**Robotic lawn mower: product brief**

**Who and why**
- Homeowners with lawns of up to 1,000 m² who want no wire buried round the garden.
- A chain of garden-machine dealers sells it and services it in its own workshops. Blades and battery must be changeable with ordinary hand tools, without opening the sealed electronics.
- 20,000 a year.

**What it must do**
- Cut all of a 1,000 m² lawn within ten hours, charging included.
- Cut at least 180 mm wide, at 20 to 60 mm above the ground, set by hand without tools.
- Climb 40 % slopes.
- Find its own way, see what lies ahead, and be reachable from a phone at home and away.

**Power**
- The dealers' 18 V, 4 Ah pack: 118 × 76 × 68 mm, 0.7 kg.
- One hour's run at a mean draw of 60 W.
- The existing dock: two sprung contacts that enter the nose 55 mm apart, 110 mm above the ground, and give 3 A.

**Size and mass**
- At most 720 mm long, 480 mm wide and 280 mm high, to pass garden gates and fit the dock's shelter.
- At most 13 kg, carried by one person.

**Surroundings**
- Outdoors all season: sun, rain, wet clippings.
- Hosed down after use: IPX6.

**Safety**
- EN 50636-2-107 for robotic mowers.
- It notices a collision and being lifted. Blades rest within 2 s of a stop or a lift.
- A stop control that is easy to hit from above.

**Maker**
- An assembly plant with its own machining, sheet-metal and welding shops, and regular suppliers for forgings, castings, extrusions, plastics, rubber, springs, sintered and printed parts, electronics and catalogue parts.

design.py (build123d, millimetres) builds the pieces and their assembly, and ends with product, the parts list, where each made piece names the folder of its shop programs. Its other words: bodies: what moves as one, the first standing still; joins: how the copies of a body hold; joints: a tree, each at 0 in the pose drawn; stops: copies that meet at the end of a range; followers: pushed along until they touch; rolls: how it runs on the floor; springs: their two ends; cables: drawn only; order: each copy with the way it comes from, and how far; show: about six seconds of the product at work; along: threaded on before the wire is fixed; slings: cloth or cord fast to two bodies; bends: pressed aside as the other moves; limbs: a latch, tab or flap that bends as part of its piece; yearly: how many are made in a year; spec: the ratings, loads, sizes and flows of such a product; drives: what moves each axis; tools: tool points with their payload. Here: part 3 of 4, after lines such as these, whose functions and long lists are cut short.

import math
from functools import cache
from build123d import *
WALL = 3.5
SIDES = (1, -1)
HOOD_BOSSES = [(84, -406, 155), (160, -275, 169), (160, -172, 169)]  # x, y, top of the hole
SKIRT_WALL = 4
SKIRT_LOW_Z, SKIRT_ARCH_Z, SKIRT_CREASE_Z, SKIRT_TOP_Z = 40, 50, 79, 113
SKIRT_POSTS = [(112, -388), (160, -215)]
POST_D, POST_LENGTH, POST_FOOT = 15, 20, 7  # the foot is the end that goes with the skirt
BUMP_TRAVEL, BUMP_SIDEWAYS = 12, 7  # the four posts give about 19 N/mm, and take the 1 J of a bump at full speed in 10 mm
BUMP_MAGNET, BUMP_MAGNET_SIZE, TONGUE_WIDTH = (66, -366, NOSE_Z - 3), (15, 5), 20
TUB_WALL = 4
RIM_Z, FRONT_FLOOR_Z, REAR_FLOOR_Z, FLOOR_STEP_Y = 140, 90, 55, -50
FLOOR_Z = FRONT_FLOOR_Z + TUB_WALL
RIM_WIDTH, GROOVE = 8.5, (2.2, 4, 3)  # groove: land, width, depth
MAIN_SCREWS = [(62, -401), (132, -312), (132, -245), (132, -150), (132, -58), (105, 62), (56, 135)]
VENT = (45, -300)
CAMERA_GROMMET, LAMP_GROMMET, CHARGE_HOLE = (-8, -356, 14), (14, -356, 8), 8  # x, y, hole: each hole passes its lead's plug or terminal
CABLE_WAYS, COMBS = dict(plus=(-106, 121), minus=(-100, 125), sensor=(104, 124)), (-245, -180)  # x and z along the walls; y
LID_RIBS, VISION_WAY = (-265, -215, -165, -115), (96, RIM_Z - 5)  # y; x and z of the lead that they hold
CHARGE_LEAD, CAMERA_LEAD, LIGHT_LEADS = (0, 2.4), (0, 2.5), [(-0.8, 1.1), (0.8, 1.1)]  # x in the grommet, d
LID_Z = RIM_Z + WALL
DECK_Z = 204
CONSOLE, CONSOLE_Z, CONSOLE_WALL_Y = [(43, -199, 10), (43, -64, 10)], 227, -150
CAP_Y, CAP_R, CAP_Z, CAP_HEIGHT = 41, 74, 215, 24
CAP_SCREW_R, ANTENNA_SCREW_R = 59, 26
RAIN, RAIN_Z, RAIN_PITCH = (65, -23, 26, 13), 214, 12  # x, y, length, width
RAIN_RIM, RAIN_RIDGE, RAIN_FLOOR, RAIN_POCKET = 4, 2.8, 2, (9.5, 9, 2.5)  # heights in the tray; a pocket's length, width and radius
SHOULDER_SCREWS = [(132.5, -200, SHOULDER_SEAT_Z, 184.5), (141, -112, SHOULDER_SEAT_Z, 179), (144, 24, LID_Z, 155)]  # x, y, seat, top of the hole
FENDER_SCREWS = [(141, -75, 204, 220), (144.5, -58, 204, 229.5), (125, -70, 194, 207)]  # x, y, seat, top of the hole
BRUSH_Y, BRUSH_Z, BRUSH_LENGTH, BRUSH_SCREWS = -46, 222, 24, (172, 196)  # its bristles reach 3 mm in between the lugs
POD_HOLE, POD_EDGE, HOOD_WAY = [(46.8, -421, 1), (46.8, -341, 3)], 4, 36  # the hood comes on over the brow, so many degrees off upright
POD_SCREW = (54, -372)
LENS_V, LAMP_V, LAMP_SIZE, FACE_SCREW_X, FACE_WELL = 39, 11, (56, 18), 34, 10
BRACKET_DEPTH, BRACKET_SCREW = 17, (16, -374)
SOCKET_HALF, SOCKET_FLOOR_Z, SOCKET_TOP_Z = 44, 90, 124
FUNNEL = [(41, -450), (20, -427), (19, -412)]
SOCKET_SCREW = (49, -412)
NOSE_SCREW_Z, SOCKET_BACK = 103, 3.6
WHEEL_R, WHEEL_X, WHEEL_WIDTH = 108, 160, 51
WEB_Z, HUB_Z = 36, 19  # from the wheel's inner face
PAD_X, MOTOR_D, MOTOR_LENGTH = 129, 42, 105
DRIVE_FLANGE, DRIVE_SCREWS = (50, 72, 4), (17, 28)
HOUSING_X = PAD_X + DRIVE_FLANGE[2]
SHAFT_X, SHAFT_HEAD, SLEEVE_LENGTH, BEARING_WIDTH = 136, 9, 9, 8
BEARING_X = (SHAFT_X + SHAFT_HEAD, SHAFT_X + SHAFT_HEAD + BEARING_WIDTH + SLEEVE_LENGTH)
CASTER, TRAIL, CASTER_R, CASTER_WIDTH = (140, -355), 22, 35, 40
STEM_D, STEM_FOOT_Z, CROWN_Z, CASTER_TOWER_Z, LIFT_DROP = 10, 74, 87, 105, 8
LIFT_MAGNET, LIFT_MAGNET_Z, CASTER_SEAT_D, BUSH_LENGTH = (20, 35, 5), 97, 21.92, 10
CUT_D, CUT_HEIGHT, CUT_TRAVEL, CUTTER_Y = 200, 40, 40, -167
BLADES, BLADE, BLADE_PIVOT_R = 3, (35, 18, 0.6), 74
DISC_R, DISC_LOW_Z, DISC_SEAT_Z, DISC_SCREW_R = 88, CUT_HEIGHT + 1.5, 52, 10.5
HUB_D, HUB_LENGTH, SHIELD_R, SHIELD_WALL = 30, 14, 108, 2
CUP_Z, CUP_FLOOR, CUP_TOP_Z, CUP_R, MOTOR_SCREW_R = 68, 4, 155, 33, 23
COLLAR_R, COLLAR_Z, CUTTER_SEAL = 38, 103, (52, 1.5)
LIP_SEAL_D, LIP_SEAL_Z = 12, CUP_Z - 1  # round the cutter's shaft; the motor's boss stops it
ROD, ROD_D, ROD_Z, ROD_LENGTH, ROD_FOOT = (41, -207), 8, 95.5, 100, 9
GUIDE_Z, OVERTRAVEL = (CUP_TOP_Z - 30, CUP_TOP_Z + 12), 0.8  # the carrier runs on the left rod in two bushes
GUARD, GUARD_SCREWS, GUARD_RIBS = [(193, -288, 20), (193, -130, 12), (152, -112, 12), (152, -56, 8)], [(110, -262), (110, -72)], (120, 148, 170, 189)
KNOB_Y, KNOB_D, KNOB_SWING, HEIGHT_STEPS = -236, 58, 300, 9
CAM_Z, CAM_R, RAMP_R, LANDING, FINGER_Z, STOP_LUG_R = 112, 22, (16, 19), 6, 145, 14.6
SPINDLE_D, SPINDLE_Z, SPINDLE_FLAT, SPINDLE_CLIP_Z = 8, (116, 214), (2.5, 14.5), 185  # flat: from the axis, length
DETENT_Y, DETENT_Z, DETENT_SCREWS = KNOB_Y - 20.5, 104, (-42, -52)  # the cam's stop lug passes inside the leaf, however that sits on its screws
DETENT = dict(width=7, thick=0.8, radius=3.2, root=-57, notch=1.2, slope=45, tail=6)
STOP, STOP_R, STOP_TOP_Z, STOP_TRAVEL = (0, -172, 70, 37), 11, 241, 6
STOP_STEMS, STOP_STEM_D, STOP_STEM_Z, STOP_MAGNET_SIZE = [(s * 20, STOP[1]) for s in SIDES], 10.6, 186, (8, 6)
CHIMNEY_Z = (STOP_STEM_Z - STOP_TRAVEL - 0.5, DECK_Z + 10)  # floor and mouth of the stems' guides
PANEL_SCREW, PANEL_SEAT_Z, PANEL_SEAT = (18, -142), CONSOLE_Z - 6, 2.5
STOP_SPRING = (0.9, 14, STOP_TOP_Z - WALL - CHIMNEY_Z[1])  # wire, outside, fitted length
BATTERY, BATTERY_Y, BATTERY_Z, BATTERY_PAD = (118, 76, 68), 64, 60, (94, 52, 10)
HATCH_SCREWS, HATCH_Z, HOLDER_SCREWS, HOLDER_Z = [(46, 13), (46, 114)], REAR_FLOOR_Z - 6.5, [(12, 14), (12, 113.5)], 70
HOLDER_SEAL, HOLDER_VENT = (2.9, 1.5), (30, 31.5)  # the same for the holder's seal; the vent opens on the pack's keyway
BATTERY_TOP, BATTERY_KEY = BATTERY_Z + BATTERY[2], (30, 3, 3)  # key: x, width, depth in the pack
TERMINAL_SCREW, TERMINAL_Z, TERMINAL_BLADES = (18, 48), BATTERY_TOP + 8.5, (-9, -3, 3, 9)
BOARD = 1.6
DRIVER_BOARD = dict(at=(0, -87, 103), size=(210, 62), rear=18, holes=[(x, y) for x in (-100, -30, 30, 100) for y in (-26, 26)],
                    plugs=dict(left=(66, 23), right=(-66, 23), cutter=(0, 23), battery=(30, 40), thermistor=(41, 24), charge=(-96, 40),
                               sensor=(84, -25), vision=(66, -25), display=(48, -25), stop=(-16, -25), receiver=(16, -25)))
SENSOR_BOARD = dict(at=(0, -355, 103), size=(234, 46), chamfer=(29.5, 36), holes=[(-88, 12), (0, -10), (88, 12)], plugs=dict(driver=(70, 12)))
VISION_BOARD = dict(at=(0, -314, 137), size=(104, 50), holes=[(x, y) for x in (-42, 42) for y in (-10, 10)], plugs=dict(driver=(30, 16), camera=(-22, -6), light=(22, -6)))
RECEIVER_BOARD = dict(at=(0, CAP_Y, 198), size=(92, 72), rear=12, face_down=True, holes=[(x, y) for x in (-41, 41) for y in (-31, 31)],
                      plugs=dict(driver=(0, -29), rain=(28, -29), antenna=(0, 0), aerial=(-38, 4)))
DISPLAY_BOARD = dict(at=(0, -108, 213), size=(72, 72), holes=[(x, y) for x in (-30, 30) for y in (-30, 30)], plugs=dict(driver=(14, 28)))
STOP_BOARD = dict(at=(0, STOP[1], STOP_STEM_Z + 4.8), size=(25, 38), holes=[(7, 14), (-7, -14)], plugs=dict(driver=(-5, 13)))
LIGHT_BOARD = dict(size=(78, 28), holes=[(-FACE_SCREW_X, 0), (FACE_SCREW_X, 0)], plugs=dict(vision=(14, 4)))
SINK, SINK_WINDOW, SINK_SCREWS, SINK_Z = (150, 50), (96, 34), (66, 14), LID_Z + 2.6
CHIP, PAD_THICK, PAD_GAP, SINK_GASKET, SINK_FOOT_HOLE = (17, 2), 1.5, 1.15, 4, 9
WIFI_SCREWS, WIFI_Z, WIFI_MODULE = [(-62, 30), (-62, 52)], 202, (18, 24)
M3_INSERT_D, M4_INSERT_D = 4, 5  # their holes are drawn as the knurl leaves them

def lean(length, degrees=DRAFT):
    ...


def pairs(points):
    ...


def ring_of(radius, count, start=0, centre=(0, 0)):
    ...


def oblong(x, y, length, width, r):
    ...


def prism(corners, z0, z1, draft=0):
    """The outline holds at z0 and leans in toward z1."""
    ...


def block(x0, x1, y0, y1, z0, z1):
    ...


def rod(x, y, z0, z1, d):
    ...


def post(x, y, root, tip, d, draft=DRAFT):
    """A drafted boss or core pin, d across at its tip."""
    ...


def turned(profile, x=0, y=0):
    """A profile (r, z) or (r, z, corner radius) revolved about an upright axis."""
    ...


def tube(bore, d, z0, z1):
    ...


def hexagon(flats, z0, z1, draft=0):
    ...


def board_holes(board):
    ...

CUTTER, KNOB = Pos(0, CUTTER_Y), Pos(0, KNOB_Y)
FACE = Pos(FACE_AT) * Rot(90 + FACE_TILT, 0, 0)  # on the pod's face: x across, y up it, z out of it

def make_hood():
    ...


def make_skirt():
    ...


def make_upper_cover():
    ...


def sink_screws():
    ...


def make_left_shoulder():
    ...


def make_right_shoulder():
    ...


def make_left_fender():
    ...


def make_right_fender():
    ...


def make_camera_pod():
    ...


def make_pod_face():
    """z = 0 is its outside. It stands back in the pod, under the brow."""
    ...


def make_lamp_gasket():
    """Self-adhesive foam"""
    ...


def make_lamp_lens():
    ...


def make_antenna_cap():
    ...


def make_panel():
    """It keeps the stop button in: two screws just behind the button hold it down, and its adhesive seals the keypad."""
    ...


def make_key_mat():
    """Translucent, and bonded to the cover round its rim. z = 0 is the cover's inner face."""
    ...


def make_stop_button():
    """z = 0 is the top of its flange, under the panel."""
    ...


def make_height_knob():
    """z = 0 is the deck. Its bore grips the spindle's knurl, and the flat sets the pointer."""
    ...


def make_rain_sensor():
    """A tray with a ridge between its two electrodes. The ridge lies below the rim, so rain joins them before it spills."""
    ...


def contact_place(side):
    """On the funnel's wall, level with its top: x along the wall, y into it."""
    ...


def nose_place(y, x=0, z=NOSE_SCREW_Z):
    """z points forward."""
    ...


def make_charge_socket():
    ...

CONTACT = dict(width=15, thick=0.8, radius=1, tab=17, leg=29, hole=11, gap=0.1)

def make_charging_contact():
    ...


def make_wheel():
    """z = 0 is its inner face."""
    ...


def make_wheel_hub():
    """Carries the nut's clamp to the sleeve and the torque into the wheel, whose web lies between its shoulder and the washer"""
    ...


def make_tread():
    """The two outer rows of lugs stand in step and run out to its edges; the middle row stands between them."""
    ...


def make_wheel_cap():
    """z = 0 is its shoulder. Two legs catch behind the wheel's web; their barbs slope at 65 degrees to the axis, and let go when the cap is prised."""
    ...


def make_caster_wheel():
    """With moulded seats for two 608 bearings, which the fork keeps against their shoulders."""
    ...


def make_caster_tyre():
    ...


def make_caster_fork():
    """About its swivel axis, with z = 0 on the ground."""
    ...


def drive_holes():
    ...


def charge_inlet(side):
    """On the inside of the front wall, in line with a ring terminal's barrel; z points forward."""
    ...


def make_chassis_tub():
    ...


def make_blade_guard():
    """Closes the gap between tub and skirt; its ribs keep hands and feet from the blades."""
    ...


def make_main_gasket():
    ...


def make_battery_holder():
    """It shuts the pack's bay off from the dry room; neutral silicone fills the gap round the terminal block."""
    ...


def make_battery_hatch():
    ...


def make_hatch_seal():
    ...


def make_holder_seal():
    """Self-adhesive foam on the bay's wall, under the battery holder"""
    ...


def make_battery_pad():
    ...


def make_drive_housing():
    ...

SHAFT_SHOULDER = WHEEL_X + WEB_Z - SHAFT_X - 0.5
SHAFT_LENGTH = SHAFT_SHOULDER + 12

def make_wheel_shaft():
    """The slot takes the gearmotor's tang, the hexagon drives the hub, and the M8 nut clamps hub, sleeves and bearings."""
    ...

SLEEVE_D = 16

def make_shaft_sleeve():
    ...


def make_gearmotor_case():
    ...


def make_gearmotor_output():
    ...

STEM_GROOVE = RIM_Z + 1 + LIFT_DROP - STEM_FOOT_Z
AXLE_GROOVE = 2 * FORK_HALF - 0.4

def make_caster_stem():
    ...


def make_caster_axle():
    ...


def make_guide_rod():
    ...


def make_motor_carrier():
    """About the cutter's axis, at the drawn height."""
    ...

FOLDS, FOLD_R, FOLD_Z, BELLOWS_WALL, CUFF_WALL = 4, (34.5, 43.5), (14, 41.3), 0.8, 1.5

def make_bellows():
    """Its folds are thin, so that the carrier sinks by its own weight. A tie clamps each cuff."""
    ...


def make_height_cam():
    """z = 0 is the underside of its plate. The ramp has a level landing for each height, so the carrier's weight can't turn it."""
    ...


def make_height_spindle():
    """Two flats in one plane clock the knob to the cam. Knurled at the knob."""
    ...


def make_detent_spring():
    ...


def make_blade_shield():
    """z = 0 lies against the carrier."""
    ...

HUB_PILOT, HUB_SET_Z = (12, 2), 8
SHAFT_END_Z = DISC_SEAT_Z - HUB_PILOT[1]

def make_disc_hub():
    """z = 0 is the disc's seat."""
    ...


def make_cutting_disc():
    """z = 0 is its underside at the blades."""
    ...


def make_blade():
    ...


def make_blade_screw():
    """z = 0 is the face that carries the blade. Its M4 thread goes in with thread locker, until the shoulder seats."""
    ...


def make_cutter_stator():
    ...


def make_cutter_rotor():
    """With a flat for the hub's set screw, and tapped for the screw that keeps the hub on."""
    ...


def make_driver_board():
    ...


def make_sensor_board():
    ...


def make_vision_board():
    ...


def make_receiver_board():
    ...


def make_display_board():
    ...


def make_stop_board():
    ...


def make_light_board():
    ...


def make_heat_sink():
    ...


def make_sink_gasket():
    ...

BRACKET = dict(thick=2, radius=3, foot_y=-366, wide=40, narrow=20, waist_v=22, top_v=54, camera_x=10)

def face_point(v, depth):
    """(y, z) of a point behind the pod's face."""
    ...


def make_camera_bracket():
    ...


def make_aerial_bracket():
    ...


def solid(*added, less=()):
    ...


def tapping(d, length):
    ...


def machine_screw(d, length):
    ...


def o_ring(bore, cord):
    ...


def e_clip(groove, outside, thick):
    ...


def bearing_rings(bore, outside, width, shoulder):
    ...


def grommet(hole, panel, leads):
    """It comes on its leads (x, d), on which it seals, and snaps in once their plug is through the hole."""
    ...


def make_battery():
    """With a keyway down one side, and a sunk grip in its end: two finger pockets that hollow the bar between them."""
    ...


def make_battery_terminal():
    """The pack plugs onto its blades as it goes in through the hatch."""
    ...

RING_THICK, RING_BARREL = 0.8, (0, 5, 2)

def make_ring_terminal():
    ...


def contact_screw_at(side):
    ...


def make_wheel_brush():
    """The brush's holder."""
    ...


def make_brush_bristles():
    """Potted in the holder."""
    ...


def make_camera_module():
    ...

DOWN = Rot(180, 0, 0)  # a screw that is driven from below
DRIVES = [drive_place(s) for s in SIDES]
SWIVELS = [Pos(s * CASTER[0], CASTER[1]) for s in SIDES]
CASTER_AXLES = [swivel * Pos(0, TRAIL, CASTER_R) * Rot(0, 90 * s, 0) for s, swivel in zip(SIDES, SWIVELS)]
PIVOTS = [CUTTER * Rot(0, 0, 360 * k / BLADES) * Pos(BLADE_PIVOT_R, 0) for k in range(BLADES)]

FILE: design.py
ANTENNA, VISION = Pos(0, CAP_Y), Pos(*VISION_BOARD["at"][:2])


def above(points, z):
    return [Pos(p[0], p[1], z) for p in points]


def below(points, z):
    return [Pos(p[0], p[1], z) * DOWN for p in points]


def on_drives(*xs):
    return [drive * Pos(0, 0, x) for drive in DRIVES for x in xs]


def on_axles(z):
    return [axle * flip * Pos(0, 0, z) for axle in CASTER_AXLES for flip in (Location(), DOWN)]


if __name__ == "__main__":
    st29, st35, m3, m4 = tapping(2.9, 9.5), tapping(3.5, 13), machine_screw(3, 8), machine_screw(4, 10)
    insert, clip6, terminal = solid(tube(4, M4_INSERT_D, -6, 0)), e_clip(6, 12, 0.7), make_ring_terminal()
    bump_magnet, stop_magnet = (solid(rod(0, 0, 0, thick, d)) for d, thick in (BUMP_MAGNET_SIZE, STOP_MAGNET_SIZE))
    electrode = solid(turned([(0, -10), (1.5, -10), (1.5, 0), (2.6, 0), (2.4, 1.8, 1.6), (0, 1.8)]))
    inner6001, outer6001 = bearing_rings(12, 28, 8, 17.1)
    inner608, outer608 = bearing_rings(8, 22, 7, 12.5)
    wheel, tread, cap, housing, shaft, sleeve = make_wheel(), make_tread(), make_wheel_cap(), make_drive_housing(), make_wheel_shaft(), make_shaft_sleeve()
    case, output, brush, bristles, contact = make_gearmotor_case(), make_gearmotor_output(), make_wheel_brush(), make_brush_bristles(), make_charging_contact()
    fork, caster, tyre, stem, axle = make_caster_fork(), make_caster_wheel(), make_caster_tyre(), make_caster_stem(), make_caster_axle()
    blade, blade_screw, guide_rod = make_blade(), make_blade_screw(), make_guide_rod()
    bush = solid(tube(STEM_D + 0.04, STEM_D + 2.09, -BUSH_LENGTH, 0), tube(STEM_D + 0.04, 18, 0, 1))
    guide_bush = solid(tube(ROD_D + 0.06, ROD_D + 2.09, 0, BUSH_LENGTH))
    buffer, buffer_foot = solid(rod(0, 0, POST_FOOT, POST_LENGTH, POST_D), rod(0, 0, POST_LENGTH, POST_LENGTH + 6, 4)), solid(rod(0, 0, 0, POST_FOOT, POST_D), less=[rod(0, 0, 0, 6, 4)])
    seal = solid(turned([(SLEEVE_D / 2 - 0.1, 1), (9.5, 2), (9.5, 5), (13.5, 5), (13.5, 0), (15.05, 0), (15.05, 7), (8.6, 7), (8.6, 3)]))
    nut = solid(hexagon(13, 0, 6.8), post(0, 0, 6.8, 9.2, 10.4, 20), less=[rod(0, 0, 0, 10, 8)])
    spring = solid(tube(STOP_SPRING[1] - 2 * STOP_SPRING[0], STOP_SPRING[1], 0, STOP_SPRING[2]))
    clinch = solid(tube(3, 4.2, -0.9, 0), tube(3, 6.3, 0, 1.5))
    washer, ring_magnet = solid(tube(8.4, 16, 0, 1.6)), solid(tube(*LIFT_MAGNET[:2], 0, LIFT_MAGNET[2]))
    hub, wheel_washer, wave_washer = make_wheel_hub(), solid(tube(8.4, 20, 0, 1.5)), solid(tube(3.2, 7, 0, 0.5))
    motor_ring, pilot_ring, clip8 = o_ring(42, 2), o_ring(28, 2), e_clip(8, 16, 1)
    chip_z = VISION_BOARD["at"][2] + BOARD
    assembly = Compound(children=[
        Location() * make_chassis_tub(),  # Chassis tub-1

        Pos(0, 0, RIM_Z - GROOVE[2]) * make_main_gasket(),  # Main gasket-1
        Location() * make_upper_cover(),  # Upper cover-1
        *[p * tapping(4.8, 16) for p in above(pairs(MAIN_SCREWS), LID_Z)],  # Cover screw
        Location() * make_hood(),  # Hood-1
        *[p * st35 for p in below(pairs(HOOD_BOSSES), RIM_Z)],  # Hood screw
        Location() * make_left_shoulder(),  # Left shoulder-1
        Location() * make_right_shoulder(),  # Right shoulder-1
        *[Pos(x, y, seat - WALL) * DOWN * st35 for x, y, seat, _ in pairs(SHOULDER_SCREWS)],  # Shoulder screw
        Location() * make_left_fender(),  # Left fender-1
        Location() * make_right_fender(),  # Right fender-1
        *[Pos(x, y, seat - WALL) * DOWN * st35 for x, y, seat, _ in pairs(FENDER_SCREWS)],  # Fender screw
        *[Pos(x, 0) * brush for x in (0, -sum(BRUSH_SCREWS))],  # Wheel brush
        *[Pos(x, 0) * bristles for x in (0, -sum(BRUSH_SCREWS))],  # Brush bristles
        *[p * tapping(2.9, 13) for p in below(pairs([(x, BRUSH_Y) for x in BRUSH_SCREWS]), BRUSH_Z - 5)],  # Brush screw
        Location() * make_skirt(),  # Skirt-1
        Location() * make_blade_guard(),  # Blade guard-1
        *[p * st35 for p in below(pairs(GUARD_SCREWS), FRONT_FLOOR_Z - TUB_WALL)],  # Guard screw
        *[p * insert for p in below(pairs(SKIRT_POSTS), SKIRT_TOP_Z + POST_LENGTH)],  # Post insert
        *[p * buffer for p in above(pairs(SKIRT_POSTS), SKIRT_TOP_Z)],  # Rubber post
        *[p * buffer_foot for p in above(pairs(SKIRT_POSTS), SKIRT_TOP_Z)],  # Post foot
        *[p * machine_screw(4, 8) for p in below(pairs(SKIRT_POSTS), SKIRT_TOP_Z - SKIRT_WALL)],  # Skirt screw
        *[Pos(at) * bump_magnet for at in pairs([BUMP_MAGNET])],  # Bump magnet
        Location() * make_charge_socket(),  # Charge socket-1
        *[p * st35 for p in below(pairs([SOCKET_SCREW]), SOCKET_TOP_Z - WALL)],  # Socket screw
        nose_place(FUNNEL[2][1] + lean(NOSE_SCREW_Z - SOCKET_FLOOR_Z - WALL, 0.6)) * st35,  # Nose screw-1
        *[Pos(contact_screw_at(s)) * Pos(0, 0, -CONTACT["thick"]) * solid(tube(3, M3_INSERT_D, -6, 0)) for s in SIDES],  # Contact insert
        *[contact_place(s) * contact for s in SIDES],  # Charging contact
        *[Pos(contact_screw_at(s)) * terminal for s in SIDES],  # Ring terminal
        *[Pos(contact_screw_at(s)) * Pos(0, 0, RING_THICK) * wave_washer for s in SIDES],  # Contact washer
        *[Pos(contact_screw_at(s)) * Pos(0, 0, RING_THICK + 0.5) * m3 for s in SIDES],  # Contact screw
        *[charge_inlet(s) * Pos(0, 0, TUB_WALL) * DOWN * grommet(CHARGE_HOLE, TUB_WALL, [CHARGE_LEAD]) for s in SIDES],  # Charge grommet
        Pos(*CAMERA_GROMMET[:2], RIM_Z) * grommet(CAMERA_GROMMET[2], WALL, [CAMERA_LEAD]),  # Camera grommet-1
        Pos(*LAMP_GROMMET[:2], RIM_Z) * grommet(LAMP_GROMMET[2], WALL, LIGHT_LEADS),  # Lamp grommet-1
        *[Pos(*at) * solid(rod(0, 0, 0, 0.3, 16)) for at in ((*VENT, FLOOR_Z), (*HOLDER_VENT, BATTERY_TOP + 2.5))],  # Vent membrane
        Location() * make_camera_pod(),  # Camera pod-1
        *[p * st35 for p in above(pairs([POD_SCREW]), LID_Z + WALL)],  # Pod screw
        Location() * make_camera_bracket(),  # Camera bracket-1
        *[p * st35 for p in above(pairs([BRACKET_SCREW]), LID_Z + BRACKET["thick"])],  # Bracket screw
        *[FACE * p * clinch for p in below(pairs([(FACE_SCREW_X, LAMP_V)]), -BRACKET_DEPTH - BRACKET["thick"])],  # Clinch nut
        FACE * Pos(0, LENS_V, -BRACKET_DEPTH) * make_camera_module(),  # Camera module-1
        *[FACE * p * machine_screw(2, 6) for p in below(pairs([(BRACKET["camera_x"], LENS_V)]), -BRACKET_DEPTH - BRACKET["thick"])],  # Camera screw
        FACE * Pos(0, LENS_V, -6.6) * o_ring(16, 1.5),  # Lens seal-1
        FACE * Pos(0, LAMP_V, -BRACKET_DEPTH) * make_light_board(),  # Light board-1
        FACE * Pos(0, LAMP_V, BOARD - BRACKET_DEPTH) * make_lamp_gasket(),  # Lamp gasket-1
        FACE * make_pod_face(),  # Pod face-1
        FACE * Pos(0, LAMP_V, -1.2) * make_lamp_lens(),  # Lamp lens-1
        *[FACE * p * machine_screw(3, 12) for p in above(pairs([(FACE_SCREW_X, LAMP_V)]), -FACE_WELL)],  # Face screw
        VISION * Pos(0, 0, LID_Z) * make_sink_gasket(),  # Sink gasket-1
        VISION * Pos(0, 0, SINK_Z) * make_heat_sink(),  # Heat sink-1
        *[p * tapping(3.5, 16) for p in above(sink_screws(), SINK_Z + 3.5)],  # Sink screw
        Pos(VISION_BOARD["at"]) * make_vision_board(),  # Vision board-1
        VISION * Pos(0, 0, chip_z) * solid(prism(oblong(0, 0, CHIP[0], CHIP[0], 0), 0, CHIP[1])),  # Vision processor-1
        VISION * Pos(0, 0, chip_z + CHIP[1]) * solid(prism(oblong(0, 0, CHIP[0], CHIP[0], 0), 0, PAD_THICK)),  # Thermal pad-1
        *[p * m3 for p in below(board_holes(VISION_BOARD), VISION_BOARD["at"][2])],  # Vision screw
        Pos(0, 0, CONSOLE_Z) * make_panel(),  # Panel-1
        *[p * st29 for p in below(pairs([PANEL_SCREW]), PANEL_SEAT_Z - PANEL_SEAT)],  # Panel screw
        Pos(0, 0, CONSOLE_Z - WALL) * make_key_mat(),  # Key mat-1
        Pos(DISPLAY_BOARD["at"]) * make_display_board(),  # Display board-1
        *[p * st29 for p in below(board_holes(DISPLAY_BOARD), DISPLAY_BOARD["at"][2])],  # Display screw
        Pos(0, STOP[1], CONSOLE_Z) * make_stop_button(),  # Stop button-1
        *[p * stop_magnet for p in above(STOP_STEMS, STOP_STEM_Z)],  # Stop magnet
        Pos(STOP_BOARD["at"]) * make_stop_board(),  # Stop board-1
        *[p * st29 for p in below(board_holes(STOP_BOARD), STOP_BOARD["at"][2])],  # Stop screw
        *[p * spring for p in above(STOP_STEMS, CHIMNEY_Z[1])],  # Stop spring
        ANTENNA * Pos(0, 0, CAP_Z) * make_antenna_cap(),  # Antenna cap-1
        ANTENNA * Pos(0, 0, CAP_Z + 1.25) * o_ring(138, 2),  # Cap seal-1
        *[ANTENNA * p * tapping(2.9, 16) for p in below(ring_of(CAP_SCREW_R, 3, 90), CAP_Z - WALL)],  # Cap screw
        ANTENNA * Pos(0, 0, CAP_Z) * solid(rod(0, 0, 0, 7, 96), rod(0, 0, 7, 12, 64), rod(0, 0, 12, 16, 46), less=[rod(x, y, 0, 6, 3) for x, y in ring_of(ANTENNA_SCREW_R, 3, 90)]),  # Satellite antenna-1
        *[ANTENNA * p * m3 for p in below(ring_of(ANTENNA_SCREW_R, 3, 90), CAP_Z - WALL)],  # Antenna screw
        Pos(RECEIVER_BOARD["at"]) * Pos(0, 0, BOARD) * DOWN * make_receiver_board(),  # Receiver board-1
        *[p * st29 for p in below(board_holes(RECEIVER_BOARD), RECEIVER_BOARD["at"][2])],  # Receiver screw
        Location() * make_aerial_bracket(),  # Aerial bracket-1
        Pos(WIFI_SCREWS[0][0] - 9, CAP_Y, WIFI_Z - 13) * Rot(0, -90.5, 0) * solid(block(-8, 8, -15, 15, 0, 0.4)),  # Radio aerial-1
        *[p * st29 for p in below(WIFI_SCREWS, WIFI_Z - 2)],  # Aerial screw
        Pos(*RAIN[:2], RAIN_Z) * make_rain_sensor(),  # Rain sensor-1
        *[p * electrode for p in above([(RAIN[0] + s * RAIN_PITCH / 2, RAIN[1]) for s in SIDES], RAIN_Z + RAIN_FLOOR)],  # Rain electrode
        Pos(DRIVER_BOARD["at"]) * make_driver_board(),  # Driver board-1
        Pos(SENSOR_BOARD["at"]) * make_sensor_board(),  # Sensor board-1
        *[p * st29 for p in above(board_holes(DRIVER_BOARD) + board_holes(SENSOR_BOARD), DRIVER_BOARD["at"][2] + BOARD)],  # Board screw
        Pos(0, 0, HOLDER_Z - 1) * make_holder_seal(),  # Holder seal-1
        Location() * make_battery_holder(),  # Battery holder-1
        *[p * st35 for p in above(pairs(HOLDER_SCREWS), HOLDER_Z + WALL)],  # Holder screw
        Location() * make_battery_terminal(),  # Battery terminal-1
        *[p * st29 for p in above(pairs([TERMINAL_SCREW]), TERMINAL_Z + 3)],  # Terminal screw
        Location() * make_battery(),  # Battery-1
        Location() * make_battery_hatch(),  # Battery hatch-1
        Pos(0, 0, REAR_FLOOR_Z - 2.5) * make_hatch_seal(),  # Hatch seal-1
        Pos(0, BATTERY_Y, REAR_FLOOR_Z - 2.5) * make_battery_pad(),  # Battery pad-1
        *[p * tapping(3.5, 16) for p in below(pairs(HATCH_SCREWS), HATCH_Z)],  # Hatch screw
        *[d * p * insert for d in DRIVES for p in above(drive_holes(), PAD_X)],  # Drive insert
        *[p * motor_ring for p in on_drives(PAD_X - 0.8)],  # Motor seal
        *[p * case for p in on_drives(PAD_X)],  # Gearmotor
        *[p * output for p in on_drives(PAD_X)],  # Gearmotor output
        *[p * pilot_ring for p in on_drives(HOUSING_X + 0.8)],  # Housing seal
        *[p * housing for p in on_drives(HOUSING_X)],  # Drive housing
        *[d * p * machine_screw(4, 14) for d in DRIVES for p in above(drive_holes(), HOUSING_X + DRIVE_FLANGE[2])],  # Drive screw
        *[p * shaft for p in on_drives(SHAFT_X)],  # Wheel shaft
        *[p * inner6001 for p in on_drives(*BEARING_X)],  # Drive bearing inner
        *[p * outer6001 for p in on_drives(*BEARING_X)],  # Drive bearing outer
        *[p * sleeve for p in on_drives(*[x + BEARING_WIDTH for x in BEARING_X])],  # Shaft sleeve
        *[p * seal for p in on_drives(BEARING_X[1] + BEARING_WIDTH)],  # Shaft seal
        *[p * hub for p in on_drives(WHEEL_X)],  # Wheel hub
        *[p * wheel for p in on_drives(WHEEL_X)],  # Wheel
        *[p * tread for p in on_drives(WHEEL_X)],  # Tread
        *[p * wheel_washer for p in on_drives(WHEEL_X + WEB_Z)],  # Wheel washer
        *[p * nut for p in on_drives(WHEEL_X + WEB_Z + 1.5)],  # Wheel nut
        *[p * cap for p in on_drives(WHEEL_X + WHEEL_WIDTH - 2)],  # Wheel cap
        *[swivel * p * bush for swivel in SWIVELS for p in (Pos(0, 0, RIM_Z), Pos(0, 0, CASTER_TOWER_Z) * DOWN)],  # Caster bush
        *[swivel * fork for swivel in SWIVELS],  # Caster fork
        *[swivel * Pos(0, 0, STEM_FOOT_Z) * stem for swivel in SWIVELS],  # Caster stem
        *[swivel * Pos(0, 0, STEM_FOOT_Z + STEM_GROOVE) * clip8 for swivel in SWIVELS],  # Stem clip
        *[swivel * Pos(0, 0, LIFT_MAGNET_Z) * ring_magnet for swivel in SWIVELS],  # Lift magnet
        *[p * Pos(0, 0, -AXLE_GROOVE / 2) * axle for p in CASTER_AXLES],  # Caster axle
        *[p * Pos(0, 0, AXLE_GROOVE / 2) * e_clip(7, 14, 0.9) for p in CASTER_AXLES],  # Axle clip
        *[p * washer for p in on_axles(CASTER_WIDTH / 2)],  # Axle washer
        *[p * inner608 for p in on_axles(CASTER_WIDTH / 2 - 7)],  # Caster bearing inner
        *[p * outer608 for p in on_axles(CASTER_WIDTH / 2 - 7)],  # Caster bearing outer
        *[p * caster for p in CASTER_AXLES],  # Caster wheel
        *[p * tyre for p in CASTER_AXLES],  # Caster tyre
        *[p * guide_rod for p in above(pairs([ROD]), ROD_Z)],  # Guide rod
        CUTTER * make_motor_carrier(),  # Motor carrier-1
        *[Pos(*ROD, z) * guide_bush for z in (GUIDE_Z[0], GUIDE_Z[1] - BUSH_LENGTH)],  # Guide bush
        CUTTER * Pos(0, 0, FLOOR_Z) * make_bellows(),  # Bellows-1
        CUTTER * Pos(0, 0, FLOOR_Z + 2) * solid(tube(2 * (COLLAR_R + CUFF_WALL) - 0.5, 2 * COLLAR_R + 4.9, 0, 4.8)),  # Bellows tie-1
        CUTTER * Pos(0, 0, CUP_TOP_Z - WALL - 6.8) * solid(tube(2 * (CUP_R + CUFF_WALL) - 0.7, 2 * CUP_R + 4.7, 0, 4.8)),  # Cuff tie-1
        CUTTER * Pos(0, 0, CUP_Z + CUP_FLOOR - 0.575) * o_ring(*CUTTER_SEAL),  # Cutter seal-1
        CUTTER * Pos(0, 0, LIP_SEAL_Z) * solid(turned([(3.9, 0.4), (4.6, 0), (6.03, 0), (6.03, 3), (4.4, 3), (4.4, 1.2)])),  # Cutter lip seal-1
        CUTTER * Pos(0, 0, CUP_Z + CUP_FLOOR) * make_cutter_stator(),  # Cutter motor-1
        CUTTER * Pos(0, 0, CUP_Z + CUP_FLOOR) * make_cutter_rotor(),  # Cutter motor shaft-1
        *[CUTTER * p * machine_screw(4, 8) for p in below(ring_of(MOTOR_SCREW_R, 3), CUP_Z)],  # Motor screw
        CUTTER * Pos(0, 0, CUP_Z) * make_blade_shield(),  # Blade shield-1
        *[CUTTER * p * m4 for p in below(ring_of(MOTOR_SCREW_R, 3, 60), CUP_Z - SHIELD_WALL)],  # Shield screw
        CUTTER * Pos(0, 0, DISC_SEAT_Z) * make_disc_hub(),  # Disc hub-1
        CUTTER * Pos(0, 13, DISC_SEAT_Z + HUB_SET_Z) * Rot(-90, 0, 0) * solid(post(0, 0, -9.5, -10, 3.1, 42), rod(0, 0, -9.5, 0, 4), less=[hexagon(2, -3, 0)]),  # Hub set screw-1
        CUTTER * Pos(0, 0, SHAFT_END_Z - 1) * solid(tube(4.3, 12, 0, 1)),  # Hub washer-1
        CUTTER * Pos(0, 0, SHAFT_END_Z - 1) * DOWN * machine_screw(4, 8),  # Hub screw-1
        CUTTER * Pos(0, 0, DISC_LOW_Z) * make_cutting_disc(),  # Cutting disc-1
        *[CUTTER * p * m4 for p in below(ring_of(DISC_SCREW_R, 3, 30), DISC_SEAT_Z - WALL)],  # Disc screw
        *[p * Pos(0, 0, DISC_LOW_Z) * DOWN * insert for p in PIVOTS],  # Blade insert
        *[p * Pos(0, 0, CUT_HEIGHT) * blade for p in PIVOTS],  # Blade
        *[p * Pos(0, 0, CUT_HEIGHT) * blade_screw for p in PIVOTS],  # Blade screw
        KNOB * Pos(0, 0, CAM_Z) * make_height_cam(),  # Height cam-1
        KNOB * Pos(0, 0, SPINDLE_Z[0]) * make_height_spindle(),  # Height spindle-1
        KNOB * Pos(0, 0, SPINDLE_CLIP_Z) * clip6,  # Spindle clip-1
        KNOB * Pos(0, 0, DECK_Z - 6.7) * o_ring(8, 2),  # Spindle seal-1
        KNOB * Pos(0, 0, DECK_Z) * make_height_knob(),  # Height knob-1
        Pos(0, DETENT_Y, DETENT_Z) * make_detent_spring(),  # Detent spring-1
        *[p * st29 for p in above([(x, DETENT_Y) for x in DETENT_SCREWS], DETENT_Z + DETENT["thick"])],  # Detent screw
    ])


# ---------------------------------------------------------------- product
def copies(name, *numbers):
    """Copies of a piece: so many from the first, or from one number to another."""
    first, last = numbers if len(numbers) == 2 else (1, numbers[0])
    return [f"{name}-{k}" for k in range(first, last + 1)]


def share(name, each, k):
    return copies(name, each * (k - 1) + 1, each * k)


def of_side(name, count, k):
    return copies(name, count)[k - 1::2]


def made(name, material, finish, **more):
    return {name: {"folder": name.lower().replace(" ", "_"), "material": material, "finish": finish, **more}}


def bought(what, *names, **more):
    return {name: {"bought": what, **more} for name in names}


def thread(d, pitch, start, end, male=False):
    return {"male": male, "d": d, "pitch": pitch, "from": list(start), "to": list(end)}


def put(names, way=None, travel=30, **more):
    names = [names if "-" in names or "@" in names else names + "-1"] if isinstance(names, str) else names
    return {"put": names, **({"from": list(way), "travel": travel} if way else {}), **more}


def group(name, steps, way, travel):
    return [{"group": name, "steps": steps}, put("@" + name, way, travel)]


UP, UNDER = (0, 0, 1), (0, 0, -1)
FRONT = tuple(FACE.z_axis.direction)
BACK = tuple(-v for v in FRONT)
DARK, BLACK, WHITE, RED = "#3a3a3e plastic", "black plastic", "#f0f0ea plastic", "#d0142c plastic"
STEEL, PLAIN = "stainless steel", "stainless steel 304"
HANDS = ((1, 1, "left"), (2, -1, "right"))

PIECES = {
    **made("Chassis tub", "PC-ABS", BLACK), **made("Blade guard", "PP-GF30", BLACK), **made("Upper cover", "ASA", DARK), **made("Hood", "ASA", WHITE), **made("Skirt", "ASA", RED),
    **made("Left shoulder", "ASA", DARK), **made("Right shoulder", "ASA", DARK), **made("Left fender", "ASA", DARK), **made("Right fender", "ASA", DARK),
    **made("Camera pod", "ASA", DARK), **made("Pod face", "ASA", BLACK), **made("Lamp lens", "PC", "white plastic"), **made("Antenna cap", "ASA", WHITE),
    **made("Panel", "ASA", DARK), **made("Key mat", "TPE", "light grey rubber"), **made("Stop button", "ASA", RED), **made("Height knob", "ASA", DARK),
    **made("Rain sensor", "ASA", BLACK), **made("Charge socket", "ASA", DARK), **made("Charging contact", "brass C260", "nickel"),
    **made("Main gasket", "foam", "black foam"), **made("Hatch seal", "foam", "black foam"), **made("Holder seal", "foam", "black foam"), **made("Sink gasket", "foam", "black foam"), **made("Lamp gasket", "foam", "black foam"),
    **made("Battery holder", "ABS", BLACK), **made("Battery hatch", "PBT-GF30", BLACK), **made("Battery pad", "foam", "black foam"),
    **made("Wheel", "PP-GF30", "#28282a plastic"), **made("Tread", "TPE", "#d0142c rubber"), **made("Wheel cap", "PP", "#28282a plastic"),
    **made("Drive housing", "aluminium A380", "aluminium"), **made("Wheel hub", "aluminium A380", "aluminium"), **made("Shaft sleeve", "stainless steel 303", STEEL),
    **made("Wheel shaft", "stainless steel 303", STEEL, threads=[thread(8, 1.25, (0, 0, SHAFT_LENGTH), (0, 0, SHAFT_SHOULDER + 2), True)]),
    **made("Caster fork", "PA6-GF30", BLACK), **made("Caster wheel", "PP-GF30", BLACK), **made("Caster tyre", "TPE", "black rubber"),
    **made("Caster stem", PLAIN, STEEL), **made("Caster axle", PLAIN, STEEL), **made("Guide rod", PLAIN, STEEL),
    **made("Motor carrier", "PA6-GF30", BLACK), **made("Bellows", "rubber EPDM", "black rubber"), **made("Blade shield", "PP", BLACK),
    **made("Disc hub", "aluminium 6061-T6", "aluminium"), **made("Cutting disc", "PA6-GF30", BLACK), **made("Blade", "stainless steel 420", STEEL),
    **made("Blade screw", PLAIN, STEEL), **made("Height cam", "acetal (POM)", "white plastic"), **made("Height spindle", "stainless steel 303", STEEL),
    **made("Detent spring", "stainless spring steel 301", STEEL, flexible=True), **made("Stop spring", PLAIN, STEEL),
    **made("Heat sink", "aluminium A380", "aluminium"), **made("Camera bracket", "aluminium 5052-H32", "aluminium"), **made("Aerial bracket", "ABS", BLACK),
    **{k: v for name in ("Driver", "Sensor", "Vision", "Receiver", "Display", "Stop", "Light") for k, v in made(name + " board", "FR4", "green").items()},
    **bought("TAPPING 4.8x16 A2", "Cover screw"), **bought("TAPPING 3.5x16 A2", "Hatch screw", "Sink screw"), **bought("TAPPING 2.9x16", "Cap screw"), **bought("TAPPING 2.9x13 A2", "Brush screw"),
    **bought("TAPPING 3.5x13 A2", "Hood screw", "Shoulder screw", "Fender screw", "Socket screw", "Pod screw", "Bracket screw", "Guard screw"), **bought("TAPPING 3.5x13", "Holder screw"),
    **bought("TAPPING 3.5x13 A2", "Nose screw", finish="blackened steel"),
    **bought("TAPPING 2.9x9.5", "Panel screw", "Display screw", "Stop screw", "Receiver screw", "Aerial screw", "Board screw", "Detent screw", "Terminal screw"),
    **bought("ISO7045 M3x8 A2", "Contact screw"), **bought("DIN137 M3", "Contact washer", finish=STEEL), **bought("INSERT M3x6", "Contact insert"),
    **bought("ISO7045 M2x6 A2", "Camera screw"), **bought("ISO7045 M3x8", "Vision screw", "Antenna screw"), **bought("ISO7045 M3x12 A2", "Face screw", finish="blackened steel"),
    **bought("ISO7045 M4x8 A2 with locking patch", "Skirt screw", "Motor screw", "Hub screw"), **bought("ISO7045 M4x10 A2 with locking patch", "Shield screw", "Disc screw"),
    **bought("ISO7045 M4x14 A2 with locking patch", "Drive screw"), **bought("ISO4026 M4x10 A2 with locking patch", "Hub set screw"),
    **bought("ISO7040 M8", "Wheel nut", finish=STEEL), **bought("ISO7089 M8", "Axle washer", finish=STEEL), **bought("CLINCH M3", "Clinch nut"),
    **bought("INSERT M4x6", "Post insert", "Drive insert", "Blade insert"), **bought("MAGNET 15x5", "Bump magnet"), **bought("MAGNET 8x6", "Stop magnet"),
    **bought("DIN6799 8", "Stem clip", finish=STEEL), **bought("DIN6799 7", "Axle clip", finish=STEEL), **bought("DIN6799 6", "Spindle clip"),
    **bought("large washer 4.3 x 12 x 1 to ISO 7093", "Hub washer", material=PLAIN, finish=STEEL, grams=0.8),
    **bought("large washer 8.4 x 20 x 1.5", "Wheel washer", material=PLAIN, finish=STEEL, grams=3),
    **bought("round head rivet 3 x 10 to DIN 660", "Rain electrode", material=PLAIN, finish=STEEL, grams=0.8),
    **bought("crimp ring terminal M3 for 1.5 mm2", "Ring terminal", material="copper", finish="tin", grams=0.6),
    **bought("terminal block with four moulded-in blades for the battery pack, 20 A", "Battery terminal", material="PA6-GF30", finish=BLACK, grams=9),
    **bought("BEARING 6001-2RS", "Drive bearing inner", "Drive bearing outer"), **bought("BEARING 608-2RS", "Caster bearing inner", "Caster bearing outer"),
    **bought("ORING 42x2", "Motor seal"), **bought("ORING 28x2", "Housing seal"), **bought("ORING 138x2", "Cap seal"), **bought("ORING 16x1.5", "Lens seal"), **bought("ORING 8x2", "Spindle seal"),
    **bought("ORING 52x1.5", "Cutter seal"),
    **bought("shaft seal 16 x 30 x 7", "Shaft seal", material="rubber NBR", finish="black rubber", grams=5),
    **bought("shaft seal 8 x 12 x 3", "Cutter lip seal", material="rubber NBR", finish="black rubber", grams=0.3),
    **bought("flanged plain bearing 10 x 12 x 10", "Caster bush", material="acetal (POM)", finish="grey plastic", grams=1),
    **bought("plain bearing 8 x 10 x 10", "Guide bush", material="acetal (POM)", finish="grey plastic", grams=0.4),
    **bought("ring magnet 35 x 20 x 5", "Lift magnet", material="NdFeB", finish="nickel", grams=24),
    **bought("rubber buffer 15 x 20, M4 stud and M4 hole", "Rubber post", material="rubber NR", finish="black rubber", grams=5,
             threads=[thread(4, 0.7, (0, 0, POST_LENGTH), (0, 0, POST_LENGTH + 6), True)]),
    **bought("rubber buffer 15 x 20, M4 stud and M4 hole", "Post foot", material="steel", finish="black rubber", grams=3, threads=[thread(4, 0.7, (0, 0, 0), (0, 0, 6))]),
    **bought("cable grommet for a 14 mm hole, fitted to its lead before the plug", "Camera grommet", material="rubber EPDM", finish="black rubber", grams=1.5),
    **bought("cable grommet for an 8 mm hole, fitted to its lead before the plug", "Charge grommet", "Lamp grommet", material="rubber EPDM", finish="black rubber", grams=0.6),
    **bought("self-adhesive vent membrane 16, polyester-backed", "Vent membrane", material="PET", finish="white plastic", grams=0.1),
    **bought("nylon cable tie 290 x 4.8", "Bellows tie", "Cuff tie", material="PA6", finish=BLACK, grams=1.6, flexible=True),
    **bought("nylon strip brush 39 x 24", "Wheel brush", material="PA6", finish=BLACK, grams=3),
    **bought("nylon strip brush 39 x 24", "Brush bristles", material="PA6", finish=BLACK, grams=1, flexible=True),
    **bought("brushless gear motor 42 mm, 18 V 20 W, 150:1 in three planet stages, with Hall sensors", "Gearmotor", material="steel", finish="steel", grams=760),
    **bought("brushless gear motor 42 mm, 18 V 20 W, 150:1 in three planet stages, with Hall sensors", "Gearmotor output", material="steel", finish="steel", grams=13),
    **bought("brushless outer-rotor motor 56 mm, 18 V 75 W, 2600 rpm, with Hall sensors and thermistor", "Cutter motor", material="steel", finish="aluminium", grams=307,
             threads=[thread(4, 0.7, (x, y, 0), (x, y, 5)) for x, y in ring_of(MOTOR_SCREW_R, 6)]),
    **bought("brushless outer-rotor motor 56 mm, 18 V 75 W, 2600 rpm, with Hall sensors and thermistor", "Cutter motor shaft", material="steel", finish="steel", grams=23,
             threads=[thread(4, 0.7, *[(0, 0, SHAFT_END_Z - CUP_Z - CUP_FLOOR + z) for z in (0, 10)])]),
    **bought("lithium-ion battery pack 18 V (20 V max) 4 Ah with protection board and thermistor", "Battery", material="ABS", finish=BLACK, grams=700),
    **bought("sealed camera module 3.3 V 0.5 W with wide-angle lens", "Camera module", material="glass", finish="#2a2230 plastic", grams=18,
             threads=[thread(2, 0.4, (s * BRACKET["camera_x"], 0, 0), (s * BRACKET["camera_x"], 0, 5)) for s in SIDES]),
    **bought("active multi-band GNSS antenna 96 mm, 3.3 V", "Satellite antenna", material="ceramic", finish="light grey", grams=140,
             threads=[thread(3, 0.5, (x, y, 0), (x, y, 6)) for x, y in ring_of(ANTENNA_SCREW_R, 3, 90)]),
    **bought("self-adhesive 4G and Wi-Fi aerial 30 x 16", "Radio aerial", material="PET", finish=BLACK, grams=1),
    **bought("vision processor chip, BGA 17 x 17, 3 W", "Vision processor", material="epoxy", finish=BLACK, grams=1),
    **bought("self-adhesive thermal pad 17 x 17 x 1.5", "Thermal pad", material="silicone", finish="light blue rubber", grams=1),
}

BODIES, JOINTS, JOINS, MOTORS = {"chassis": ["Chassis tub-1"]}, [], [], []

for k, s, hand in HANDS:
    BODIES[f"{hand} wheel"] = [f"{n}-{k}" for n in ("Wheel", "Wheel hub", "Tread", "Wheel cap", "Wheel nut", "Wheel washer", "Wheel shaft", "Gearmotor output")] + share("Drive bearing inner", 2, k) + share("Shaft sleeve", 2, k)
    BODIES[f"{hand} fork"] = [f"{n}-{k}" for n in ("Caster fork", "Caster stem", "Stem clip", "Lift magnet", "Caster axle", "Axle clip")] + share("Axle washer", 2, k) + share("Caster bearing inner", 2, k)
    BODIES[f"{hand} caster"] = [f"Caster wheel-{k}", f"Caster tyre-{k}", *share("Caster bearing outer", 2, k)]
    JOINTS += [
        {"name": f"{hand} wheel", "type": "hinge", "on": "chassis", "moves": f"{hand} wheel", "at": [s * WHEEL_X, 0, WHEEL_R], "axis": [1, 0, 0]},
        # the stem drops to its clip when the mower is lifted
        {"name": f"{hand} swivel", "type": "turn-slide", "on": "chassis", "moves": f"{hand} fork", "at": [s * CASTER[0], CASTER[1], CASTER_TOWER_Z], "axis": [0, 0, 1],
         "range": {"slide": [-LIFT_DROP, 0]}, "lifted": True, "holds_by": "load"},
        {"name": f"{hand} caster", "type": "hinge", "on": f"{hand} fork", "moves": f"{hand} caster", "at": [s * CASTER[0], CASTER[1] + TRAIL, CASTER_R], "axis": [1, 0, 0]},
    ]
    JOINS += [[f"Tread-{k}", f"Wheel-{k}", "overmould"], [f"Wheel cap-{k}", f"Wheel-{k}", "snap"], [f"Shaft seal-{k}", f"Drive housing-{k}", "press"],
              [f"Caster tyre-{k}", f"Caster wheel-{k}", "overmould"], [f"Caster stem-{k}", f"Caster fork-{k}", "press"], [f"Lift magnet-{k}", f"Caster fork-{k}", "glue"],
              [f"Guide rod-{k}", "Chassis tub-1", "press"], [f"Bump magnet-{k}", "Skirt-1", "glue"], [f"Clinch nut-{k}", "Camera bracket-1", "press"], [f"Rain electrode-{k}", "Rain sensor-1", "glue"]]
    # retaining compound locks the sleeve under the shaft seal, and stops water creeping along the shaft
    JOINS += [[f"Shaft sleeve-{2 * k}", f"Wheel shaft-{k}", "glue"], [f"Stop magnet-{k}", "Stop button-1", "glue"], [f"Brush bristles-{k}", f"Wheel brush-{k}", "glue"],
              [f"Contact insert-{k}", "Charge socket-1", "press"], [f"Charge grommet-{k}", "Chassis tub-1", "snap"]]
    JOINS += [[f"Drive bearing outer-{2 * k - 1}", f"Drive housing-{k}", "press"]] + [[c, f"Caster wheel-{k}", "press"] for c in share("Caster bearing outer", 2, k)]
    # 0.035 N m at 5,400 rpm, through 150:1 at 70 %
    MOTORS.append({"joint": f"{hand} wheel", "by": [f"Gearmotor-{k}", f"Gearmotor output-{k}"], "rated": 3.6, "peak": 7, "speed": 216, "brake": False})
BODIES["carrier"] = ["Motor carrier-1", *copies("Guide bush", 2), "Cutter motor-1", "Cutter seal-1", "Cutter lip seal-1", "Cuff tie-1", "Blade shield-1", *copies("Motor screw", 3), *copies("Shield screw", 3)]
BODIES["disc"] = ["Cutting disc-1", "Cutter motor shaft-1", "Disc hub-1", "Hub set screw-1", "Hub washer-1", "Hub screw-1", *copies("Disc screw", 3), *copies("Blade insert", BLADES), *copies("Blade screw", BLADES)]
BODIES["knob"] = ["Height knob-1", "Height spindle-1", "Spindle clip-1", "Height cam-1"]
BODIES["stop button"] = ["Stop button-1", *copies("Stop magnet", 2)]
BODIES["skirt"] = ["Skirt-1", *copies("Bump magnet", 2), *copies("Skirt screw", 4), *copies("Post foot", 4)]
JOINTS += [
    {"name": "knob", "type": "hinge", "on": "chassis", "moves": "knob", "at": [0, KNOB_Y, DECK_Z], "axis": [0, 0, 1], "range": [-KNOB_SWING / 2, KNOB_SWING / 2], "holds_by": ["Detent spring-1", "Height cam-1"]},
    {"name": "height", "type": "slide", "on": "chassis", "moves": "carrier", "at": [0, ROD[1], CUP_TOP_Z], "axis": [0, 0, 1], "range": [-CUT_TRAVEL / 2, CUT_TRAVEL / 2 + OVERTRAVEL]},
    {"name": "cutter", "type": "hinge", "on": "carrier", "moves": "disc", "at": [0, CUTTER_Y, CUP_Z], "axis": [0, 0, 1]},
    {"name": "stop", "type": "slide", "on": "chassis", "moves": "stop button", "at": [0, STOP[1], CONSOLE_Z], "axis": [0, 0, 1], "range": [-STOP_TRAVEL, 0]},
    {"name": "bump", "type": "slide", "on": "chassis", "moves": "skirt", "at": [0, SKIRT_POSTS[0][1], SKIRT_TOP_Z], "axis": [0, 1, 0], "range": [0, BUMP_TRAVEL]},
]
for k, pivot in enumerate(PIVOTS, 1):
    BODIES[f"blade {k}"] = [f"Blade-{k}"]
    JOINTS.append({"name": f"blade {k}", "type": "hinge", "on": "disc", "moves": f"blade {k}", "at": [pivot.position.X, pivot.position.Y, CUT_HEIGHT], "axis": [0, 0, 1], "holds_by": "load"})
# 75 W at 2,600 rpm; the peak is what the 8 A limit gives
MOTORS.append({"joint": "cutter", "by": ["Cutter motor-1", "Cutter motor shaft-1"], "rated": 0.28, "peak": 0.42, "speed": 15600, "brake": False})
JOINS += [[c, "Chassis tub-1", "press"] for c in copies("Drive insert", 8) + copies("Caster bush", 4)] + [[c, "Upper cover-1", "press"] for c in copies("Post insert", 4)]
JOINS += [[c, "Cutting disc-1", "press"] for c in copies("Blade insert", BLADES)] + [[c, "Motor carrier-1", "press"] for c in copies("Guide bush", 2)]
# The cam only slips on the spindle's flat, and the bellows is clamped to tub and carrier by its ties.
JOINS += [["Height knob-1", "Height spindle-1", "press"], ["Lamp gasket-1", "Light board-1", "glue"], ["Key mat-1", "Upper cover-1", "glue"], ["Rain sensor-1", "Upper cover-1", "glue"],
          ["Panel-1", "Upper cover-1", "glue"], ["Lamp lens-1", "Pod face-1", "glue"], ["Vent membrane-1", "Chassis tub-1", "glue"], ["Radio aerial-1", "Aerial bracket-1", "glue"],
          ["Battery pad-1", "Battery hatch-1", "glue"], ["Thermal pad-1", "Heat sink-1", "glue"], ["Vision processor-1", "Vision board-1", "solder"],
          ["Camera grommet-1", "Upper cover-1", "snap"], ["Lamp grommet-1", "Upper cover-1", "snap"],
          ["Cutter lip seal-1", "Motor carrier-1", "press"], ["Holder seal-1", "Chassis tub-1", "glue"],
          ["Vent membrane-2", "Battery holder-1", "glue"], ["Battery terminal-1", "Battery holder-1", "glue"],
          ["Bellows tie-1", "Bellows-1", "clamp"], ["Bellows-1", "Chassis tub-1", "clamp"], ["Cuff tie-1", "Bellows-1", "clamp"], ["Bellows-1", "Motor carrier-1", "clamp"]]


def drive_steps(k, s):
    out, inward = (s, 0, 0), (-s, 0, 0)
    inner, outer = ([f"Drive bearing inner-{n}", f"Drive bearing outer-{n}"] for n in (2 * k - 1, 2 * k))
    steps = [put(f"Drive housing-{k}"), put(inner, inward), put(f"Wheel shaft-{k}", inward, 80), put(f"Shaft sleeve-{2 * k - 1}", out, 55), put(outer, out, 50),
             put(f"Shaft sleeve-{2 * k}", out, 40), put(f"Shaft seal-{k}", out, 40), put(f"Housing seal-{k}", inward, 10),
             put([f"Gearmotor-{k}", f"Gearmotor output-{k}"], inward, 20), put(f"Motor seal-{k}", inward, 110)]
    return [put(share("Drive insert", 4, k), out, 10), *group(f"drive {k}", steps, out, 110), put(share("Drive screw", 4, k), out, 20)]


def caster_steps(k, s):
    out, inward = (s, 0, 0), (-s, 0, 0)
    wheel = [put(f"Caster wheel-{k}"), put(f"Caster tyre-{k}", in_place="poured")]
    for n, way in ((2 * k - 1, out), (2 * k, inward)):
        wheel += [put([f"Caster bearing inner-{n}", f"Caster bearing outer-{n}"], way, 10)]
    steps = [put(f"Caster fork-{k}"), put(f"Caster stem-{k}", UNDER, 130), put(f"Lift magnet-{k}", UP, 80), *group(f"caster wheel {k}", wheel, UNDER, 60),
             put(share("Axle washer", 2, k), UNDER, 45), put(f"Caster axle-{k}", inward, 60), put(f"Axle clip-{k}", UP, 12)]
    return [*group(f"caster {k}", steps, UNDER, 120), put(f"Stem clip-{k}", (-1, 0, 0), 16)]


def shoulder_steps(k, hand):
    name = hand.capitalize()
    fender = [put(f"{name} fender"), put([f"Wheel brush-{k}", f"Brush bristles-{k}"], UNDER), put(of_side("Brush screw", 4, k), UNDER)]
    return group(f"{hand} shoulder", [put(f"{name} shoulder"), *group(f"{hand} fender", fender, UP, 50), put(of_side("Fender screw", 6, k), UNDER, 50)], UP, 90)


def wheel_steps(k, s):
    out = (s, 0, 0)
    wheel = [put(f"Wheel-{k}"), put(f"Tread-{k}", in_place="poured")]
    return [put(f"Wheel hub-{k}", out, 40), *group(f"wheel {k}", wheel, out, 60), put(f"Wheel washer-{k}", out), put(f"Wheel nut-{k}", out), put(f"Wheel cap-{k}", out, 25)]


CAMERA_STEPS = [put("Camera bracket"), put(copies("Clinch nut", 2), BACK, 5), put("Camera module", FRONT), put(copies("Camera screw", 2), BACK, 10), put("Lens seal", FRONT, 10),
                put("Light board", FRONT), put("Lamp gasket", FRONT, 10), *group("pod face", [put("Pod face"), put("Lamp lens", FRONT, 5)], FRONT, 30), put(copies("Face screw", 2), FRONT)]
COVER_STEPS = [
    put("Upper cover"), put(copies("Post insert", 4), UNDER, 10), *[put([f"Rubber post-{k}", f"Post foot-{k}"], UNDER) for k in range(1, 5)],
    put(copies("Stop spring", 2), UP, 40), *group("stop button", [put("Stop button"), put(copies("Stop magnet", 2), UNDER, 15)], UP, 60), put("Panel", UP, 40), put(copies("Panel screw", 2), UNDER, 90),
    put("Key mat", UNDER, 100), put("Display board", UNDER, 100), put(copies("Display screw", 4), UNDER, 90), put("Stop board", UNDER, 90), put(copies("Stop screw", 2), UNDER, 90),
    put("Spindle seal", UP), *group("knob", [put("Height knob"), put("Height spindle", UNDER, 20)], UP, 100), put("Spindle clip", (-1, 0, 0), 12),
    put("Satellite antenna", UP), put(copies("Antenna screw", 3), UNDER, 90), put("Cap seal", UP), put("Antenna cap", UP), put(copies("Cap screw", 3), UNDER, 90),
    put("Rain sensor", UP, 10), put(copies("Rain electrode", 2), UP, 15),
    *group("aerial", [put("Aerial bracket"), put("Radio aerial", (-1, 0, 0), 5)], UNDER, 80), put(copies("Aerial screw", 2), UNDER, 80),
    put("Receiver board", UNDER, 80), put(copies("Receiver screw", 4), UNDER, 80),
    put("Sink gasket", UP), *group("heat sink", [put("Heat sink"), put("Thermal pad", UNDER, 10)], UP, 30), put(copies("Sink screw", 4), UP),
    *group("vision board", [put("Vision board"), put("Vision processor", UP, 5)], UNDER, 40), put(copies("Vision screw", 4), UNDER),
    *group("camera", CAMERA_STEPS, UP, 30), put(copies("Bracket screw", 2), UP), put(["Camera grommet-1", "Lamp grommet-1"], UP, 10), put("Camera pod", UP, 90), put(copies("Pod screw", 2), UP),
]
SOCKET_STEPS = [put("Charge socket"), put(copies("Contact insert", 2), UP, 10), put(copies("Charging contact", 2), UP, 35)]
CARRIER_STEPS = [put("Motor carrier"), put("Guide bush-1", UNDER, 15), put("Guide bush-2", UP, 15), put("Bellows", UNDER, 90), put("Cuff tie", in_place="tied"),
                 put("Cutter seal", UP, 90), put(["Cutter motor-1", "Cutter motor shaft-1"], UP, 115), put(copies("Motor screw", 3), UNDER), put("Cutter lip seal", UNDER),
                 put("Disc hub", UNDER), put("Hub washer", UNDER, 10), put("Hub screw", UNDER, 15), put("Hub set screw", (0, 1, 0), 15)]
DISC_STEPS = [put("Cutting disc"), put(copies("Blade insert", BLADES), UNDER, 10), put(copies("Blade", BLADES), UNDER, 10), put(copies("Blade screw", BLADES), UNDER, 15)]
ORDER = [
    put("Chassis tub"), put(["Caster bush-1", "Caster bush-3"], UP, 15), put(["Caster bush-2", "Caster bush-4"], UNDER, 15), put("Vent membrane", UP, 60),
    *group("socket", SOCKET_STEPS, (0, -1, 0), 40), put(copies("Socket screw", 2), UNDER, 50), put("Nose screw", (0, -1, 0), 50), put(copies("Charge grommet", 2), (0, 1, 0), 10),
    put(copies("Ring terminal", 2), UP, 20), put(copies("Contact washer", 2), UP, 20), put(copies("Contact screw", 2), UP, 25),
    put(copies("Guide rod", 2), UP, 60), put("Detent spring", UP, 50), put(copies("Detent screw", 2), UP, 50),
    put("Height cam", UP, 60), *group("carrier", CARRIER_STEPS, UP, 170), put("Bellows tie", in_place="tied"),
    put(["Driver board-1", "Sensor board-1"], UP, 50), put(copies("Board screw", 11), UP, 50), put("Holder seal", UP, 80), put("Battery holder", UP, 80), put(copies("Holder screw", 4), UP, 80),
    put("Vent membrane-2", UP, 30), put("Battery terminal", UP, 30), put(copies("Terminal screw", 2), UP, 15),
    *[step for k, s, _ in HANDS for step in drive_steps(k, s)],
    put("Main gasket", UP, 90), *group("cover", COVER_STEPS, UP, 150), put(copies("Cover screw", 14), UP),
    *group("skirt", [put("Skirt"), put(copies("Bump magnet", 2), UP, 10)], UNDER, 80), put(copies("Skirt screw", 4), UNDER, 80),
    *[step for k, _, hand in HANDS for step in shoulder_steps(k, hand)], put(copies("Shoulder screw", 6), UNDER, 42),
    *[step for k, s, _ in HANDS for step in caster_steps(k, s)],
    put("Hood", (0, -math.sin(math.radians(HOOD_WAY)), math.cos(math.radians(HOOD_WAY))), 150), put(copies("Hood screw", 6), UNDER, 20),
    put("Blade guard", UNDER, 100), put(copies("Guard screw", 4), UNDER, 50), put("Blade shield", UNDER, 50), put(copies("Shield screw", 3), UNDER), *group("disc", DISC_STEPS, UNDER, 30), put(copies("Disc screw", 3), UNDER),
    *[step for k, s, _ in HANDS for step in wheel_steps(k, s)],
    put("Battery", UNDER, 80), *group("hatch", [put("Battery hatch"), put("Hatch seal", UP, 10), put("Battery pad", UP, 10)], UNDER, 30), put(copies("Hatch screw", 4), UNDER),
]


def plug(board, name, under=False):
    """Where a lead meets its socket."""
    (x, y, z), (u, v) = board["at"], board["plugs"][name]
    if board.get("face_down"):
        v, under = -v, True
    return Vector(x + u, y + v, z - 1 if under else z + BOARD + 1)


def level(point, z):
    return Vector(point.X, point.Y, z)


def run(radius, *corners):
    """Points and directions along straight runs that are joined by bends."""
    corners = [Vector(c) for c in corners]
    ways = [(b - a).normalized() for a, b in zip(corners, corners[1:])]
    points = [(corners[0], ways[0])]
    for corner, before, after in zip(corners[1:], ways, ways[1:]):
        reach = radius * math.tan(math.radians(before.get_angle(after)) / 2)
        points += [(corner - before * reach, before), (corner + after * reach, after)]
    return [["chassis", list(p), list(way)] for p, way in points + [(corners[-1], ways[-1])]]


def lead(d, *corners, finish="black rubber"):
    return {"d": d, "finish": finish, "through": run(3.6 * d, *corners)}


def arch(d, start, z, end, *between, **more):
    """A lead that leaves and arrives upright and runs level at z."""
    return lead(d, start, level(start, z), *[(x, y, z) for x, y in between], level(end, z), end, **more)


def on_face(v, depth, x=0):
    return Vector(x, *face_point(v, depth))


def to_driver(name):
    return plug(DRIVER_BOARD, name)


def charge_lead(s, side, z, finish):
    barrel, socket = contact_screw_at(s) + Vector(RING_BARREL), to_driver("charge") + Vector(2 * s, 0, 0)
    return lead(CHARGE_LEAD[1], barrel + Vector(0, 3, 0), (barrel.X, -374, barrel.Z), (-70, -368 - 2 * s, z), (side, -320, z), (side, -90, z), level(socket, z), socket, finish=finish)


def wall_lead(name, start):
    x, z = CABLE_WAYS[name]
    return arch(3, start, z, to_driver(name), (x, COMBS[0] - 25), (x, COMBS[1] + 25))


def vision_lead():
    """It lies in the lid's ribs, and lifts with the cover."""
    (x, z), start, end = VISION_WAY, plug(VISION_BOARD, "driver", True), to_driver("vision")
    return lead(3, start, level(start, 122), (x, start.Y, 122), (x, LID_RIBS[0] + 5, z), (x, -10, z), (x - 24, -10, z), level(end, z), end)


def pod_lead(hole, x, d, name, *start):
    down, end = Vector(hole[0] + x, hole[1], 170), plug(VISION_BOARD, name, True) + Vector(x, 0, 0)
    return lead(d, *start, down, level(down, 120), level(end, 120), end)


def lamp_lead(x, d):
    """Out under the lamp's gasket, and back past the bracket's neck."""
    (u, v), depth = LIGHT_BOARD["plugs"]["vision"], BRACKET_DEPTH - BOARD - 0.65
    return pod_lead(LAMP_GROMMET, x, d, "light", on_face(LAMP_V + v + 2, depth, u + x), on_face(LAMP_V + 22, depth, u + 12 + x), on_face(LAMP_V + 22, BRACKET_DEPTH + 14, u + 12 + x))


def aerial_lead(s, end):
    x, z = WIFI_SCREWS[0][0] - 10, WIFI_Z - 13
    return lead(1.1, (x, CAP_Y + 14 * s, z), (x, CAP_Y + 25 * s, z), (x + 20, CAP_Y + 25 * s, z - 4), level(end, z - 4), end, finish="grey rubber")
